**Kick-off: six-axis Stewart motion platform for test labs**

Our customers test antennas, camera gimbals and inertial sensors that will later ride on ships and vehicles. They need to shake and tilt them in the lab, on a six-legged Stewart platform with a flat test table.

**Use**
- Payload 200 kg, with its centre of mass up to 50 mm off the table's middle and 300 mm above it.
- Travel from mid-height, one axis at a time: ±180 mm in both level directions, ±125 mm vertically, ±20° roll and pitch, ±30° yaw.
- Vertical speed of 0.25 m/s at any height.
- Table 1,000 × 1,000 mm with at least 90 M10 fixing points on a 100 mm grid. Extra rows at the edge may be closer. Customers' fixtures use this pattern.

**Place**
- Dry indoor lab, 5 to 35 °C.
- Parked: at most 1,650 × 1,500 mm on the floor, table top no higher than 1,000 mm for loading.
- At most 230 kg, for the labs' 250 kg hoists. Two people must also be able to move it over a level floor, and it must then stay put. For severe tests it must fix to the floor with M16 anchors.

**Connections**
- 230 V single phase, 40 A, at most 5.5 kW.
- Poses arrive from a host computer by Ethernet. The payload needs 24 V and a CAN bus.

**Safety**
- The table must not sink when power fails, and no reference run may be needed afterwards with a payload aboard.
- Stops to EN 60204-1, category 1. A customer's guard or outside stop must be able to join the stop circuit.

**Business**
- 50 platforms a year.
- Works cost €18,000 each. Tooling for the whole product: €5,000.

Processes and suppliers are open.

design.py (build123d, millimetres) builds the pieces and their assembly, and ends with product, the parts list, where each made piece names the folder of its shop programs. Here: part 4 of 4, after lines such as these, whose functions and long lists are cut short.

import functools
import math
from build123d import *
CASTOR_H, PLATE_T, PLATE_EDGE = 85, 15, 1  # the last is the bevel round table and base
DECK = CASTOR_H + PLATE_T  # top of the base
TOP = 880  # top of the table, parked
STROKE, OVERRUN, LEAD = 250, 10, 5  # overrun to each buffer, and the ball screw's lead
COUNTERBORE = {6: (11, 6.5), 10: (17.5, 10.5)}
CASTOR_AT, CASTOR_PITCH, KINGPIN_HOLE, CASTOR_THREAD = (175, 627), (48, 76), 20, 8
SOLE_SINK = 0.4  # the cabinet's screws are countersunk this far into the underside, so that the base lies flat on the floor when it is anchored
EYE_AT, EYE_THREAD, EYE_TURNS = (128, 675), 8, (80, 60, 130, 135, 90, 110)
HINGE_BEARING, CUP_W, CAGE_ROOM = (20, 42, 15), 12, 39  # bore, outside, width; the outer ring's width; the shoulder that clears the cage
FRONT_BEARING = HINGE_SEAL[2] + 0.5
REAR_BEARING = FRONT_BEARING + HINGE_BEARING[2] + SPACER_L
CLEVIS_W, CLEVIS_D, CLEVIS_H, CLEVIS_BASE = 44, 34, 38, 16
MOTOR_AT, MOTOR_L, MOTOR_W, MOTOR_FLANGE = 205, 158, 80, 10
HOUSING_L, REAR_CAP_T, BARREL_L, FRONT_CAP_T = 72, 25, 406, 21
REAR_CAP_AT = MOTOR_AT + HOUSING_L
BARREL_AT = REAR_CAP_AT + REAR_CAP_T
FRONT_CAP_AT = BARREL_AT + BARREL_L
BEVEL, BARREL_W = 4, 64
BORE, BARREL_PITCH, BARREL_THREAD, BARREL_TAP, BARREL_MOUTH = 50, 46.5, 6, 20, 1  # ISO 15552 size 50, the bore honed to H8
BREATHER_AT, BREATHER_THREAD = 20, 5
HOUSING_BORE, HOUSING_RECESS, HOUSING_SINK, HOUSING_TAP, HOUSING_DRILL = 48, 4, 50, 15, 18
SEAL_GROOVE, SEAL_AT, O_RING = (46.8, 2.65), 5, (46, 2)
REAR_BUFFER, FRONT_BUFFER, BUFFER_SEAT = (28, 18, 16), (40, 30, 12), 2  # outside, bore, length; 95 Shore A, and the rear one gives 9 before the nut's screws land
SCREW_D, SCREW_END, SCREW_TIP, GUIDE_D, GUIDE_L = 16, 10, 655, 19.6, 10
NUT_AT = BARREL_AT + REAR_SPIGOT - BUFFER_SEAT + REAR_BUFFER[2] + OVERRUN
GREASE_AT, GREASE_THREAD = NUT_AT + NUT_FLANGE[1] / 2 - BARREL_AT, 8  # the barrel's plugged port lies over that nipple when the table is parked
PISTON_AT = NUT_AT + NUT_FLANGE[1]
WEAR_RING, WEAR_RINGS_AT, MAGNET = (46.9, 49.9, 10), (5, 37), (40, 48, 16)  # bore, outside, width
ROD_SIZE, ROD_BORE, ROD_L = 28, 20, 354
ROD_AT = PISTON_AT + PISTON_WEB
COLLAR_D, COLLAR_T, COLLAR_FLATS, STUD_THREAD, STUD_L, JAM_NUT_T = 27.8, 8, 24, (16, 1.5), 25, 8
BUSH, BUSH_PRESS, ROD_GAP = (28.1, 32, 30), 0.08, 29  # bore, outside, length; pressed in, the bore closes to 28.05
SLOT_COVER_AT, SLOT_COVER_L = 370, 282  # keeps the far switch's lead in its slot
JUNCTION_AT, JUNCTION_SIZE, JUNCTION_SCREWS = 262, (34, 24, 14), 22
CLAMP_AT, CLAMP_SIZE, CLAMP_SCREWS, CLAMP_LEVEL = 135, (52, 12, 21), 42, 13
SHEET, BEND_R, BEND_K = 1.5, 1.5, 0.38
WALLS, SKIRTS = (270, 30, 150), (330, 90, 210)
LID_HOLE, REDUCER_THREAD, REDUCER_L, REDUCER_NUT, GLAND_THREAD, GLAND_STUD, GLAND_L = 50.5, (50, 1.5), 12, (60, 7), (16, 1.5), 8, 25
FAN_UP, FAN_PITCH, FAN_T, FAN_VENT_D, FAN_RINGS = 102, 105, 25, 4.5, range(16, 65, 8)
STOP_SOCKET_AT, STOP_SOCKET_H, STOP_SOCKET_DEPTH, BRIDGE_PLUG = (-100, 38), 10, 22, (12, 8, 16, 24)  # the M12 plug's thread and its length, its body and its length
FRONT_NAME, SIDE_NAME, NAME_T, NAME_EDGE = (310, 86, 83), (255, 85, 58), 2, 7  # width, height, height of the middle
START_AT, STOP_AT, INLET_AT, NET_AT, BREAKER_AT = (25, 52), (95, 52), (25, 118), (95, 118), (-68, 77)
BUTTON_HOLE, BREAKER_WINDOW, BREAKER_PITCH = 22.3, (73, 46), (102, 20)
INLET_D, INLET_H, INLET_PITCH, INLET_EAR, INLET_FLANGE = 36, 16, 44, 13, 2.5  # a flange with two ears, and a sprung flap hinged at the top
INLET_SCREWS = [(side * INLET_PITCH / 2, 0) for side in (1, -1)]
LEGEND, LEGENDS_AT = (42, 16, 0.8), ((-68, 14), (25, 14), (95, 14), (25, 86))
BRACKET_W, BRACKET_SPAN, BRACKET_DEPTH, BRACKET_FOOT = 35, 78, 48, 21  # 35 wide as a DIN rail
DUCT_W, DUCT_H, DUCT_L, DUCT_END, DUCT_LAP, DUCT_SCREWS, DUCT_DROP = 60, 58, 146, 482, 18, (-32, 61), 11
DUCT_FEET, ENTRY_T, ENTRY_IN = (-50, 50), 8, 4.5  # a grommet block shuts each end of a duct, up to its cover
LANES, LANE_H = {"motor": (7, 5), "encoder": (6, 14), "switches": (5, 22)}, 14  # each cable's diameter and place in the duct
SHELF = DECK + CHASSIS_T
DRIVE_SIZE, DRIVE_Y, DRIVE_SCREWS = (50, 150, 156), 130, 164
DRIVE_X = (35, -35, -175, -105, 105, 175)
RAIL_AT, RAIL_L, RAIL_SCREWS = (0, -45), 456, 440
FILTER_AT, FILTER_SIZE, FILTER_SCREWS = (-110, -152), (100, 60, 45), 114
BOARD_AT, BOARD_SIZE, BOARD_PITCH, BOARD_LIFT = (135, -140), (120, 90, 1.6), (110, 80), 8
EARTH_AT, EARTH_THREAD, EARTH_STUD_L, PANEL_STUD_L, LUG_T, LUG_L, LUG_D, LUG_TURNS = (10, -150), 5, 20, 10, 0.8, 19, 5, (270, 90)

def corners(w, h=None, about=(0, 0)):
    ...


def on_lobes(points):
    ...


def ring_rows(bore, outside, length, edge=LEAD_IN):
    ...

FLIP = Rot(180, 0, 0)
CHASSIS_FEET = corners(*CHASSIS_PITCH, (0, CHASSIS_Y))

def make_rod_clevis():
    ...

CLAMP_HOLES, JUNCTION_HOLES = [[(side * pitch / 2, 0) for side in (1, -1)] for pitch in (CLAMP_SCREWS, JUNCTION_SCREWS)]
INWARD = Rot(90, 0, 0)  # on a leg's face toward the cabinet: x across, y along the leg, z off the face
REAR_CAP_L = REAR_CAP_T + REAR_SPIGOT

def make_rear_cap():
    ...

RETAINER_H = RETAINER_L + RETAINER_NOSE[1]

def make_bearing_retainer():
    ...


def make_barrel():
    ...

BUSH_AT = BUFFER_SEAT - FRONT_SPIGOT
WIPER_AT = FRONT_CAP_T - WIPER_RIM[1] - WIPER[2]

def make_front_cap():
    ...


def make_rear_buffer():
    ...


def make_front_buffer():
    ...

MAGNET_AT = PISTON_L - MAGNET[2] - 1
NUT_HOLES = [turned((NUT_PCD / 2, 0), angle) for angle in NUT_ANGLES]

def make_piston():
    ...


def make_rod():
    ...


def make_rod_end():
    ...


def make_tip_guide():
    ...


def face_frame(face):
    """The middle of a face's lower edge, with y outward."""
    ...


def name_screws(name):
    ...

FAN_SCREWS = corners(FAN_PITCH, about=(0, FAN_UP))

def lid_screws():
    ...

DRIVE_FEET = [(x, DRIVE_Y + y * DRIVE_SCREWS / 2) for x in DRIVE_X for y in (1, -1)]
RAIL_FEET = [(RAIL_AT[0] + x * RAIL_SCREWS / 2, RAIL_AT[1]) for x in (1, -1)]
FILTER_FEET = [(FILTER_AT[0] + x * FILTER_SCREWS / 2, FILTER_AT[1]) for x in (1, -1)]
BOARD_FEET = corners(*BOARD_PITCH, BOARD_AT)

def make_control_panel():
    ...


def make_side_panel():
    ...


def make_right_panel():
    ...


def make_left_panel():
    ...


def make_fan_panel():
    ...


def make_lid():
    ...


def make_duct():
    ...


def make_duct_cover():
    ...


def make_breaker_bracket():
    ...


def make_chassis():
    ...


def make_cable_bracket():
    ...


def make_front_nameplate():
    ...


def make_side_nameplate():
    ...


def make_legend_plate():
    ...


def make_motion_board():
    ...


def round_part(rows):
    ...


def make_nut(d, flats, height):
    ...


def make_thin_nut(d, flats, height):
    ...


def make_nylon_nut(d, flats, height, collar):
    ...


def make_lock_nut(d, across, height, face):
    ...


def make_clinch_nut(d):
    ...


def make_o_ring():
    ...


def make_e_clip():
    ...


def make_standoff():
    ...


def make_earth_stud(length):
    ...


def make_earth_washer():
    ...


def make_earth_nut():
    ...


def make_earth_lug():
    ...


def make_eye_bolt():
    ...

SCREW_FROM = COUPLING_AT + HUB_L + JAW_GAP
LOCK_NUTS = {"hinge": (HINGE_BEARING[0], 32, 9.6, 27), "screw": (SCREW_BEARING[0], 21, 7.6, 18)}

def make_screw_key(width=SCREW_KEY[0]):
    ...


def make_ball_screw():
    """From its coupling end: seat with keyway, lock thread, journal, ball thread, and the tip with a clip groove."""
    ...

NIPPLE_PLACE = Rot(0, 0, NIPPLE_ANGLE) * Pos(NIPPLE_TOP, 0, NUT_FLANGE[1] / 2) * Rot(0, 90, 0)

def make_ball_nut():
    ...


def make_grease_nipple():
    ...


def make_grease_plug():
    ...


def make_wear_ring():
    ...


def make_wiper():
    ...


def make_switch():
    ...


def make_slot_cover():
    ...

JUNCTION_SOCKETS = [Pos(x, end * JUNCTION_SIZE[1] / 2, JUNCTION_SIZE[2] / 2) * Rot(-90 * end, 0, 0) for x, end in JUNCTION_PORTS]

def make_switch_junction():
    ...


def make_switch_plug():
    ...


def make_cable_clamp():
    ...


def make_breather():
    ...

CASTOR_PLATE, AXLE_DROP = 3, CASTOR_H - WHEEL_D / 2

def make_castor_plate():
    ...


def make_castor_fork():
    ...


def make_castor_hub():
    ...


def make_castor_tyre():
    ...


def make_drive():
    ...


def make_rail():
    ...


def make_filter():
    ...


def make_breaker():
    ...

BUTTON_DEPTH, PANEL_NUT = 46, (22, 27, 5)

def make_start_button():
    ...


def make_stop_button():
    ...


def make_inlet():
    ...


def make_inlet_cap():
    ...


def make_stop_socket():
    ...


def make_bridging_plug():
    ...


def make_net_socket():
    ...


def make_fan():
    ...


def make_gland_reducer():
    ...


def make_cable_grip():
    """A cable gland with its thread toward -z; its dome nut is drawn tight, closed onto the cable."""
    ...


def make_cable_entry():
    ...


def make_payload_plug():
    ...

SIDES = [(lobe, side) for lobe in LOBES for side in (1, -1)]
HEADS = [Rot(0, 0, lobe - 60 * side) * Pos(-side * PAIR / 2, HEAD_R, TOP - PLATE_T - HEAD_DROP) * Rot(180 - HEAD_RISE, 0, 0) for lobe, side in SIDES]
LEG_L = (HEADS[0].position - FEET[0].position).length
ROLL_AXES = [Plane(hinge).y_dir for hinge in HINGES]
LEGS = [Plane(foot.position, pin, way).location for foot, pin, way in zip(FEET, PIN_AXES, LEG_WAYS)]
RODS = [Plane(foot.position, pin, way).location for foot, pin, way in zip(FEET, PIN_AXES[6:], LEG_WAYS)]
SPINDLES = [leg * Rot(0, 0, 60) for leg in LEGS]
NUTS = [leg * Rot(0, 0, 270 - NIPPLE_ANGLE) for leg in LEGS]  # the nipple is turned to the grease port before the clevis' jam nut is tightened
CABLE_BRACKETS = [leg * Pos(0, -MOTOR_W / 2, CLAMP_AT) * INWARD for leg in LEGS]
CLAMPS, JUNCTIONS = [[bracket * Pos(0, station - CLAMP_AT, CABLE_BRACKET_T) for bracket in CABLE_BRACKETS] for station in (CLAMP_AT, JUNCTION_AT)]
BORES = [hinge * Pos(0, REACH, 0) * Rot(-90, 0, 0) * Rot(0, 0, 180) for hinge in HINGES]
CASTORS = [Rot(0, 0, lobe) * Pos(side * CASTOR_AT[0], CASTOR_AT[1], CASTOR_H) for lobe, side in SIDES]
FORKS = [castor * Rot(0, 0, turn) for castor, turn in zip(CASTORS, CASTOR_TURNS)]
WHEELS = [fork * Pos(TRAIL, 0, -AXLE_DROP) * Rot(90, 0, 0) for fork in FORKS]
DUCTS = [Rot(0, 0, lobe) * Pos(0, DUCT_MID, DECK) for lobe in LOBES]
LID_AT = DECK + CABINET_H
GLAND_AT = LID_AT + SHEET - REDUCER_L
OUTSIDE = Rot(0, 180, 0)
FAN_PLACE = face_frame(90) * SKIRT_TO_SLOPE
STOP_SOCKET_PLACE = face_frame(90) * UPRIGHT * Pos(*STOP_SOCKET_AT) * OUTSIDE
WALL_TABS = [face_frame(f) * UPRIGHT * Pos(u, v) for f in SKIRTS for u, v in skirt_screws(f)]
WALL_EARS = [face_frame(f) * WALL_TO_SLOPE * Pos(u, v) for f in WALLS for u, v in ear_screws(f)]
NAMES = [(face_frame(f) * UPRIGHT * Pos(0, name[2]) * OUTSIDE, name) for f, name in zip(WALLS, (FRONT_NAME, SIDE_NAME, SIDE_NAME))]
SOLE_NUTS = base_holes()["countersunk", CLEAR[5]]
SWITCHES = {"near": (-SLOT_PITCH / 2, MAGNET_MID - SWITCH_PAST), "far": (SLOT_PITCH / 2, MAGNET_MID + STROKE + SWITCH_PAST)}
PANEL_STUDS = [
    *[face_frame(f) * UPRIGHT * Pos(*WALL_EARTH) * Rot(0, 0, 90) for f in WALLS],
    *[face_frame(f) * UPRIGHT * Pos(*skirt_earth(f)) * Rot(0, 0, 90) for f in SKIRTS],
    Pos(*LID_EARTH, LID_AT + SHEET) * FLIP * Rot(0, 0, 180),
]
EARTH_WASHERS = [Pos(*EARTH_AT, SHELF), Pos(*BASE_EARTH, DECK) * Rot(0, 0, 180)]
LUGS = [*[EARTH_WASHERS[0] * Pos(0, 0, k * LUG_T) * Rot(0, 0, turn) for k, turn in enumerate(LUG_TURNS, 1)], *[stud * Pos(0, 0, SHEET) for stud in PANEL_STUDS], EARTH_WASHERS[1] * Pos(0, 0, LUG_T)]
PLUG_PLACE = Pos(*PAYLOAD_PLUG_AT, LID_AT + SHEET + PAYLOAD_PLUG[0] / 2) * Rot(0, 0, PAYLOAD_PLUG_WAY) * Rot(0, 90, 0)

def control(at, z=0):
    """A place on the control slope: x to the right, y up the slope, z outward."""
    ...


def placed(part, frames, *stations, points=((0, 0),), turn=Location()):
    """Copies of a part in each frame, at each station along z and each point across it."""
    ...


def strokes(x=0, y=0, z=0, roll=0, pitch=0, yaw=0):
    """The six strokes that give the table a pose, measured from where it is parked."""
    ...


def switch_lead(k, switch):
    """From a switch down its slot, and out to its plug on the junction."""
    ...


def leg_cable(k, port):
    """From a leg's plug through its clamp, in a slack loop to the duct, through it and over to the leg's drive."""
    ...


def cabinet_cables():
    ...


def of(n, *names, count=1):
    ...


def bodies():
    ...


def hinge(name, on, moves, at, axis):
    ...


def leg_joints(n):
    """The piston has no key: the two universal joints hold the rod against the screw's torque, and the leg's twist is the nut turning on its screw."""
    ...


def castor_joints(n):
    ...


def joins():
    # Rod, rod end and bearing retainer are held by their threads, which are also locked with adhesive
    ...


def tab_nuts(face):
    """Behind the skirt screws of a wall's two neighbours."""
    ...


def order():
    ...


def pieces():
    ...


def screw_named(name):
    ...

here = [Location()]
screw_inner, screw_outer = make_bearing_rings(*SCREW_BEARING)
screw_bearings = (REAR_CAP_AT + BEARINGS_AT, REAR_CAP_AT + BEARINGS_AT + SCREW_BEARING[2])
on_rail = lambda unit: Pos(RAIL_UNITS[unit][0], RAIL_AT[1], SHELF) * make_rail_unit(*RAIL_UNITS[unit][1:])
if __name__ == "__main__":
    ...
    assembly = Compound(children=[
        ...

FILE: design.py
        *placed(screw_named("Housing screw"), LEGS, MOTOR_AT + HOUSING_SINK, points=corners(BARREL_PITCH), turn=FLIP),  # Housing screw
        *placed(make_rear_cap(), LEGS, REAR_CAP_AT),  # Rear cap
        *placed(screw_outer, LEGS, *screw_bearings),  # Screw bearing outer
        *placed(screw_inner, LEGS, *screw_bearings),  # Screw bearing inner
        *placed(make_bearing_retainer(), LEGS, screw_bearings[0] - RETAINER_H),  # Bearing retainer
        *placed(make_lock_nut(*LOCK_NUTS["screw"]), LEGS, screw_bearings[0], turn=FLIP),  # Screw lock nut
        *placed(make_rear_buffer(), LEGS, REAR_CAP_AT + REAR_CAP_L - BUFFER_SEAT),  # Rear buffer
        *placed(make_o_ring(), LEGS, BARREL_AT + SEAL_AT + SEAL_GROOVE[1] / 2, FRONT_CAP_AT - SEAL_AT - SEAL_GROOVE[1] / 2),  # O-ring
        *placed(make_ball_screw(), SPINDLES, SCREW_FROM),  # Ball screw
        *placed(make_screw_key(), SPINDLES, SCREW_FROM),  # Screw key
        *placed(make_tip_guide(), LEGS, SCREW_TIP),  # Tip guide
        *placed(make_e_clip(), LEGS, SCREW_TIP + GUIDE_L + 0.1),  # Tip clip
        *placed(make_ball_nut(), NUTS, NUT_AT),  # Ball nut
        *placed(make_grease_nipple(), NUTS, NUT_AT, turn=NIPPLE_PLACE),  # Grease nipple
        *placed(screw_named("Nut screw"), NUTS, NUT_AT, points=NUT_HOLES, turn=FLIP),  # Nut screw
        *placed(make_piston(), NUTS, PISTON_AT),  # Piston
        *placed(make_wear_ring(), NUTS, *[PISTON_AT + z for z in WEAR_RINGS_AT]),  # Wear ring
        *placed(round_part(ring_rows(*MAGNET)), NUTS, PISTON_AT + MAGNET_AT),  # Magnet
        *placed(make_rod(), RODS, ROD_AT),  # Rod
        *placed(make_rod_end(), RODS, ROD_AT + ROD_L),  # Rod end
        *placed(make_nut(STUD_THREAD[0], 24, JAM_NUT_T), RODS, LEG_L - CLEVIS_H - JAM_NUT_T),  # Jam nut
        *placed(make_rod_clevis(), RODS, LEG_L - CLEVIS_H),  # Rod clevis
        *placed(make_barrel(), LEGS, BARREL_AT),  # Barrel
        *placed(make_breather(), LEGS, BARREL_AT + BREATHER_AT, points=[(0, -BARREL_W / 2)], turn=INWARD),  # Breather
        *placed(make_grease_plug(), LEGS, BARREL_AT + GREASE_AT, points=[(0, -BARREL_W / 2)], turn=INWARD),  # Grease plug
        *placed(make_switch(), [leg * Pos(x, -BARREL_W / 2, z) for leg in LEGS for x, z in SWITCHES.values()]),  # Limit switch
        *placed(make_slot_cover(), LEGS, SLOT_COVER_AT + SLOT_COVER_L / 2, points=[(SWITCHES["far"][0], -BARREL_W / 2)]),  # Slot cover
        *placed(make_switch_junction(), JUNCTIONS),  # Switch junction
        *placed(screw_named("Junction screw"), JUNCTIONS, JUNCTION_SIZE[2], points=JUNCTION_HOLES),  # Junction screw
        *placed(make_switch_plug(), [junction * socket for junction in JUNCTIONS for socket in JUNCTION_SOCKETS]),  # Switch plug
        *placed(make_cable_bracket(), CABLE_BRACKETS),  # Cable bracket
        *placed(make_cable_clamp(), CLAMPS),  # Cable clamp
        *placed(screw_named("Clamp screw"), CLAMPS, CLAMP_SIZE[2], points=CLAMP_HOLES),  # Clamp screw
        *placed(make_front_cap(), LEGS, FRONT_CAP_AT),  # Front cap
        *placed(make_front_buffer(), LEGS, FRONT_CAP_AT + BUSH_AT - FRONT_BUFFER[2]),  # Front buffer
        *placed(round_part(ring_rows(BUSH[0], BUSH[1] + BUSH_PRESS, BUSH[2])), LEGS, FRONT_CAP_AT + BUSH_AT),  # Rod bush
        *placed(make_wiper(), LEGS, FRONT_CAP_AT + WIPER_AT),  # Wiper
        *placed(screw_named("Front screw"), LEGS, FRONT_CAP_AT + FRONT_CAP_T - COUNTERBORE[BARREL_THREAD][1], points=corners(BARREL_PITCH)),  # Front screw
        *placed(make_castor_plate(), CASTORS),  # Castor plate
        *placed(make_castor_fork(), FORKS),  # Castor fork
        *placed(make_castor_hub(), WHEELS),  # Castor hub
        *placed(make_castor_tyre(), WHEELS),  # Castor tyre
        *placed(screw_named("Castor screw"), CASTORS, -CASTOR_PLATE, points=corners(*CASTOR_PITCH), turn=FLIP),  # Castor screw
        *placed(make_eye_bolt(), [Pos(x, y, DECK) * Rot(0, 0, lobe + turn) for (x, y), (lobe, _), turn in zip(on_lobes([EYE_AT]), SIDES, EYE_TURNS)]),  # Eye bolt
        face_frame(270) * make_control_panel(),  # Control panel-1
        *placed(make_side_panel(), [face_frame(f) for f in WALLS[1:]]),  # Side panel
        face_frame(330) * make_right_panel(),  # Right panel-1
        face_frame(210) * make_left_panel(),  # Left panel-1
        face_frame(90) * make_fan_panel(),  # Fan panel-1
        *placed(make_clinch_nut(4), [place for f in WALLS for place in tab_nuts(f)]),  # Tab nut
        *placed(screw_named("Skirt screw"), WALL_TABS, turn=FLIP),  # Skirt screw
        *placed(make_clinch_nut(4), WALL_EARS, SHEET),  # Ear nut
        *placed(screw_named("Ear screw"), WALL_EARS, -SHEET, turn=FLIP),  # Ear screw
        *placed(make_clinch_nut(5), here, DECK + SHEET, points=SOLE_NUTS),  # Sole nut
        *placed(screw_named("Sole screw"), here, CASTOR_H + SOLE_SINK, points=SOLE_NUTS, turn=FLIP),  # Sole screw
        *placed(make_clinch_nut(5), here, LID_AT - SHEET, points=lid_screws(), turn=FLIP),  # Ledge nut
        Pos(0, 0, LID_AT) * make_lid(),  # Lid-1
        *placed(screw_named("Lid screw"), here, LID_AT + SHEET, points=lid_screws()),  # Lid screw
        Pos(0, 0, LID_AT + SHEET) * make_gland_reducer(),  # Gland reducer-1
        Pos(0, 0, LID_AT) * FLIP * make_thin_nut(REDUCER_THREAD[0], *REDUCER_NUT),  # Reducer nut-1
        Pos(0, 0, GLAND_AT) * FLIP * make_cable_grip(),  # Cable grip-1
        PLUG_PLACE * make_payload_plug(),  # Payload plug-1
        NAMES[0][0] * make_front_nameplate(),  # Front nameplate-1
        *placed(make_side_nameplate(), [place for place, _ in NAMES[1:]]),  # Side nameplate
        *[copy for place, name in NAMES for copy in placed(screw_named("Name screw"), [place], NAME_T, points=name_screws(name))],  # Name screw
        *placed(make_legend_plate(), map(control, LEGENDS_AT)),  # Legend plate
        control(START_AT) * make_start_button(),  # Start button-1
        control(STOP_AT) * make_stop_button(),  # Stop button-1
        control(INLET_AT) * make_inlet(),  # Mains inlet-1
        control(INLET_AT) * make_inlet_cap(),  # Inlet cap-1
        control(NET_AT) * make_net_socket(),  # Net socket-1
        STOP_SOCKET_PLACE * make_stop_socket(),  # Stop socket-1

        STOP_SOCKET_PLACE * Pos(0, 0, STOP_SOCKET_H) * make_bridging_plug(),  # Bridging plug-1
        *placed(make_nut(*PANEL_NUT), [*map(control, (START_AT, STOP_AT, NET_AT)), STOP_SOCKET_PLACE], -SHEET - PANEL_NUT[2]),  # Panel nut
        control(BREAKER_AT) * make_breaker(),  # Breaker-1
        control(BREAKER_AT, -2 * SHEET - BRACKET_DEPTH) * make_breaker_bracket(),  # Breaker bracket-1
        *placed(screw_named("Control screw"), [control(BREAKER_AT)], points=corners(*BREAKER_PITCH)),  # Control screw
        *placed(screw_named("Control screw"), [control(INLET_AT)], INLET_FLANGE, points=INLET_SCREWS),  # Control screw
        *placed(make_clinch_nut(3), [control(BREAKER_AT)], -2 * SHEET, points=corners(*BREAKER_PITCH), turn=FLIP),  # Control nut
        *placed(make_clinch_nut(3), [control(INLET_AT)], -SHEET, points=INLET_SCREWS, turn=FLIP),  # Control nut
        FAN_PLACE * Pos(0, FAN_UP, SHEET) * make_fan(),  # Fan-1
        *placed(screw_named("Fan screw"), [FAN_PLACE], points=FAN_SCREWS, turn=FLIP),  # Fan screw
        *placed(make_nylon_nut(4, 7, 3.2, 1.8), [FAN_PLACE], SHEET + FAN_T, points=FAN_SCREWS),  # Fan nut
        *placed(make_duct(), DUCTS),  # Duct
        *placed(make_cable_entry(), DUCTS, points=[(0, y * (DUCT_L / 2 - ENTRY_IN)) for y in (1, -1)]),  # Cable entry
        *placed(make_duct_cover(), DUCTS, DUCT_H, turn=OUTSIDE),  # Duct cover
        *placed(screw_named("Duct screw"), [duct * Pos(side * DUCT_W / 2, y, DUCT_H - DUCT_DROP) * Rot(0, 90 * side, 0) for duct in DUCTS for side in (1, -1) for y in DUCT_SCREWS]),  # Duct screw
        *placed(screw_named("Deck screw"), DUCTS, SHEET, points=[(0, y) for y in DUCT_FEET]),  # Deck screw
        *placed(screw_named("Deck screw"), LUGS[-1:], LUG_T),  # Deck screw
        Pos(0, 0, DECK) * make_chassis(),  # Chassis-1
        *placed(screw_named("Chassis screw"), here, SHELF, points=CHASSIS_FEET),  # Chassis screw
        *placed(make_drive(), here, SHELF, points=[(x, DRIVE_Y) for x in DRIVE_X]),  # Servo drive
        *placed(screw_named("Drive screw"), here, SHELF + 4, points=DRIVE_FEET),  # Drive screw
        Pos(*RAIL_AT, SHELF) * make_rail(),  # Rail-1
        on_rail("Power supply-1"),  # Power supply-1
        on_rail("Buffer module-1"),  # Buffer module-1
        on_rail("Supply fuse-1"),  # Supply fuse-1
        on_rail("Contactor-1"),  # Contactor-1
        on_rail("Contactor-2"),  # Contactor-2
        on_rail("Safety relay-1"),  # Safety relay-1
        on_rail("Terminal strip-1"),  # Terminal strip-1
        on_rail("Earth terminals-1"),  # Earth terminals-1
        on_rail("Desk terminals-1"),  # Desk terminals-1
        Pos(*FILTER_AT, SHELF) * make_filter(),  # Mains filter-1
        *[copy for z, feet in ((1, RAIL_FEET), (2, FILTER_FEET)) for copy in placed(screw_named("Rail screw"), here, SHELF + z, points=feet)],  # Rail screw
        Pos(*EARTH_AT, DECK) * make_earth_stud(EARTH_STUD_L),  # Earth stud-1
        *placed(make_earth_stud(PANEL_STUD_L), PANEL_STUDS),  # Panel stud
        *placed(make_earth_washer(), EARTH_WASHERS),  # Earth washer
        *placed(make_earth_lug(), LUGS),  # Earth lug
        *placed(make_earth_nut(), LUGS[1:-1], LUG_T),  # Earth nut
        *placed(make_standoff(), here, SHELF, points=BOARD_FEET),  # Standoff
        Pos(*BOARD_AT, SHELF + BOARD_LIFT) * make_motion_board(),  # Motion board-1
        *placed(screw_named("Board screw"), here, SHELF + BOARD_LIFT + BOARD_SIZE[2], points=BOARD_FEET),  # Board screw
    ])

    SIX, MID, PAYLOAD = range(1, 7), 150, 200
    THRUST = round(2.39 * 2 * math.pi * 0.9 / (LEAD / 1000), -2)  # N from the rated torque; the drives are limited to twice this
    product = {
        "name": "Six-axis Stewart motion platform",
        "yearly": 50,
        "pieces": pieces(),
        "bodies": bodies(),
        "joins": joins(),
        # Each castor's brake, inside the bought unit, locks its swivel and wheel during a run
        "joints": [*[j for n in SIX for j in leg_joints(n)], hinge("head roll 1", "head 1", "table", HEADS[0].position, ROLL_AXES[6]), *[j for n in SIX for j in castor_joints(n)]],
        # The other five head shafts close the loops, each in its two bearings; they roll as far as the first.
        "loops": [{"between": [f"head {n}", "table"], "at": (BORES[n + 5] * Pos(0, 0, z + HINGE_BEARING[2] / 2)).position, "axis": ROLL_AXES[n + 5]} for n in SIX[1:] for z in (FRONT_BEARING, REAR_BEARING)],
        "stops": [{"joint": f"leg {n}.slide", "at": at, "between": of(n, *pair)} for n in SIX for at, pair in ((-OVERRUN, ("Ball nut", "Rear buffer")), (STROKE + OVERRUN, ("Piston", "Front buffer")))],
        # The nut also turns with the leg's twist, which adds 1 of stroke at most; the controller allows for it
        "couples": [{"follows": f"motor {n}", "drive": f"leg {n}.slide", "ratio": -360 / LEAD, "between": of(n, "Ball screw", "Ball nut"), "unit": True} for n in SIX],
        "drives": [{"joint": f"leg {n}.slide", "by": of(n, "Motor stator", "Motor shaft"), "rated": THRUST, "peak": 2 * THRUST, "speed": 3000 * LEAD / 60, "brake": True} for n in SIX],
        # The full payload is rated with its centre within 50 of the table's middle and 300 over it; the castors' tipping edge is 433 from the base's middle.
        # The controller is given the load's mass and centre, and keeps the line of weight and inertia within 330 of the middle; a ramp of 0.4 s takes it to 400 at most.
        # That ramp ends a move at the stop button, an outside stop, a loss of mains or of the 24 V supply, a trip of the breaker and a reset of the board: the brakes close only after it.
        # For a taller or more offset load or harder moves, the castors come off and six M16 anchors through the kingpin holes hold the base flat on the floor
        "tools": [{"on": "Table-1", "at": [0, 0, TOP], "payload_kg": PAYLOAD}],
        "carries": [{"on": ["Table-1"], "newtons": 10 * PAYLOAD}],
        # 230 V, 40 A: 50 A inlet, breaker, filter (6 mm2); from there by a 4 A fuse to the 24 V supply, and by two poles of both contactors in series to the terminal strip, a 10 A fuse and each drive (3 x 1 mm2).
        # The board caps the legs' combined shaft power at 2.0 kW: with the losses at twice the rated torque and the 24 V supply, that is at most 5.4 kW, 37 A.
        # 310 V DC: the six drives' links are joined (2 x 2.5 mm2). Without mains they give 330 J down to 120 V, and the hardest ramp, the full load rising at full speed, takes 275 J.
        # 24 V, 10 A, from the supply through the buffer module, which carries the 6.6 A in all for 1 s: never switched are the drives' logic with encoders and limit switches (6 x 0.4 A),
        # the board (0.8 A with fan, lamp and payload) and the safety relay (0.7 A with both contactor coils); the third poles of both contactors switch the brake rail that runs from drive to drive (6 x 0.45 A).
        # 3.3 V, 0.5 A, from the board's converter: microcontroller, Ethernet and CAN.
        # Motor and brake of each leg: its drive's motor and brake outputs, by the 7 mm cable (4 x 1 + 2 x 0.5 mm2; 5 A rated, 10 A at the drive's limit).
        # Encoder: the drive's encoder input, by the 6 mm screened cable. It counts the stroke's 50 turns with the power off or the leg unplugged, so no stop is followed by homing.
        # Its zero is set once, at 25 mm/s on the near switch. From then on the drive itself slows the leg along the ramp over the last 50 mm before either end, whatever the board asks.
        # Two limit switches: the drive's overtravel inputs, by two 3 mm leads, the junction and the 5 mm cable. If a leg reaches one all the same, its drive makes a quick stop at its current limit,
        # from full speed in 4 mm (7.5 with the full load in the worst pose) of the 8.5 before the buffer; the others ramp. The fault latches, and the leg can only be backed off.
        # Stop button: its two contacts, in series with the stop socket's two pairs (desk terminals), open the safety relay's two channels. The bridging plug closes those pairs; an outside stop or guard plugs in in its place.
        # The relay's instant contact, in series with the buffer module's, goes to the board's stop input, and the drives ramp to a stand; 0.5 s later the relay's delayed contacts open every drive's safe torque off and both contactors.
        # Each drive also starts the ramp by itself when its mains or the board's heartbeat fails, and closes its brake at the stand.
        # Start button: resets the relay through the mirror contacts of both contactors, so that a welded one prevents the next start.
        # Contactor coils: the relay's delayed contacts alone, in one cable with the mirror contacts. The start button's lamp and the fan: the board's two low-side switches.
        # Drives: the board's CAN bus, from drive to drive. Host: the Ethernet socket. Coiled cable: fused 24 V and a CAN bus of its own for the payload, and nothing else.
        # Earth, 6 mm2: from the inlet to the chassis' earth stud, and on to the terminal strip, the drives and the motors; from the earth terminals, one wire each to the six panels, the lid and the base.
        "cables": [*[leg_cable(k, port) for k in range(6) for port in LANES], *[switch_lead(k, switch) for k in range(6) for switch in SWITCHES], *cabinet_cables()],
        "order": order(),
        "show": [{"move": strokes(**{"z": MID, **pose}), "seconds": seconds} for pose, seconds in (
            ({}, 0.8), ({"roll": 18}, 0.7), ({"pitch": 18}, 0.8), ({"yaw": 25}, 0.8), ({"x": 170}, 0.8), ({"y": -170}, 0.8), ({"z": 285}, 0.9), ({"z": 0}, 1.1),
        )],
        "spec": {"size": [1426, 1259, 891], "grams": 195000, "volts": 230, "watts": 5500},
    }
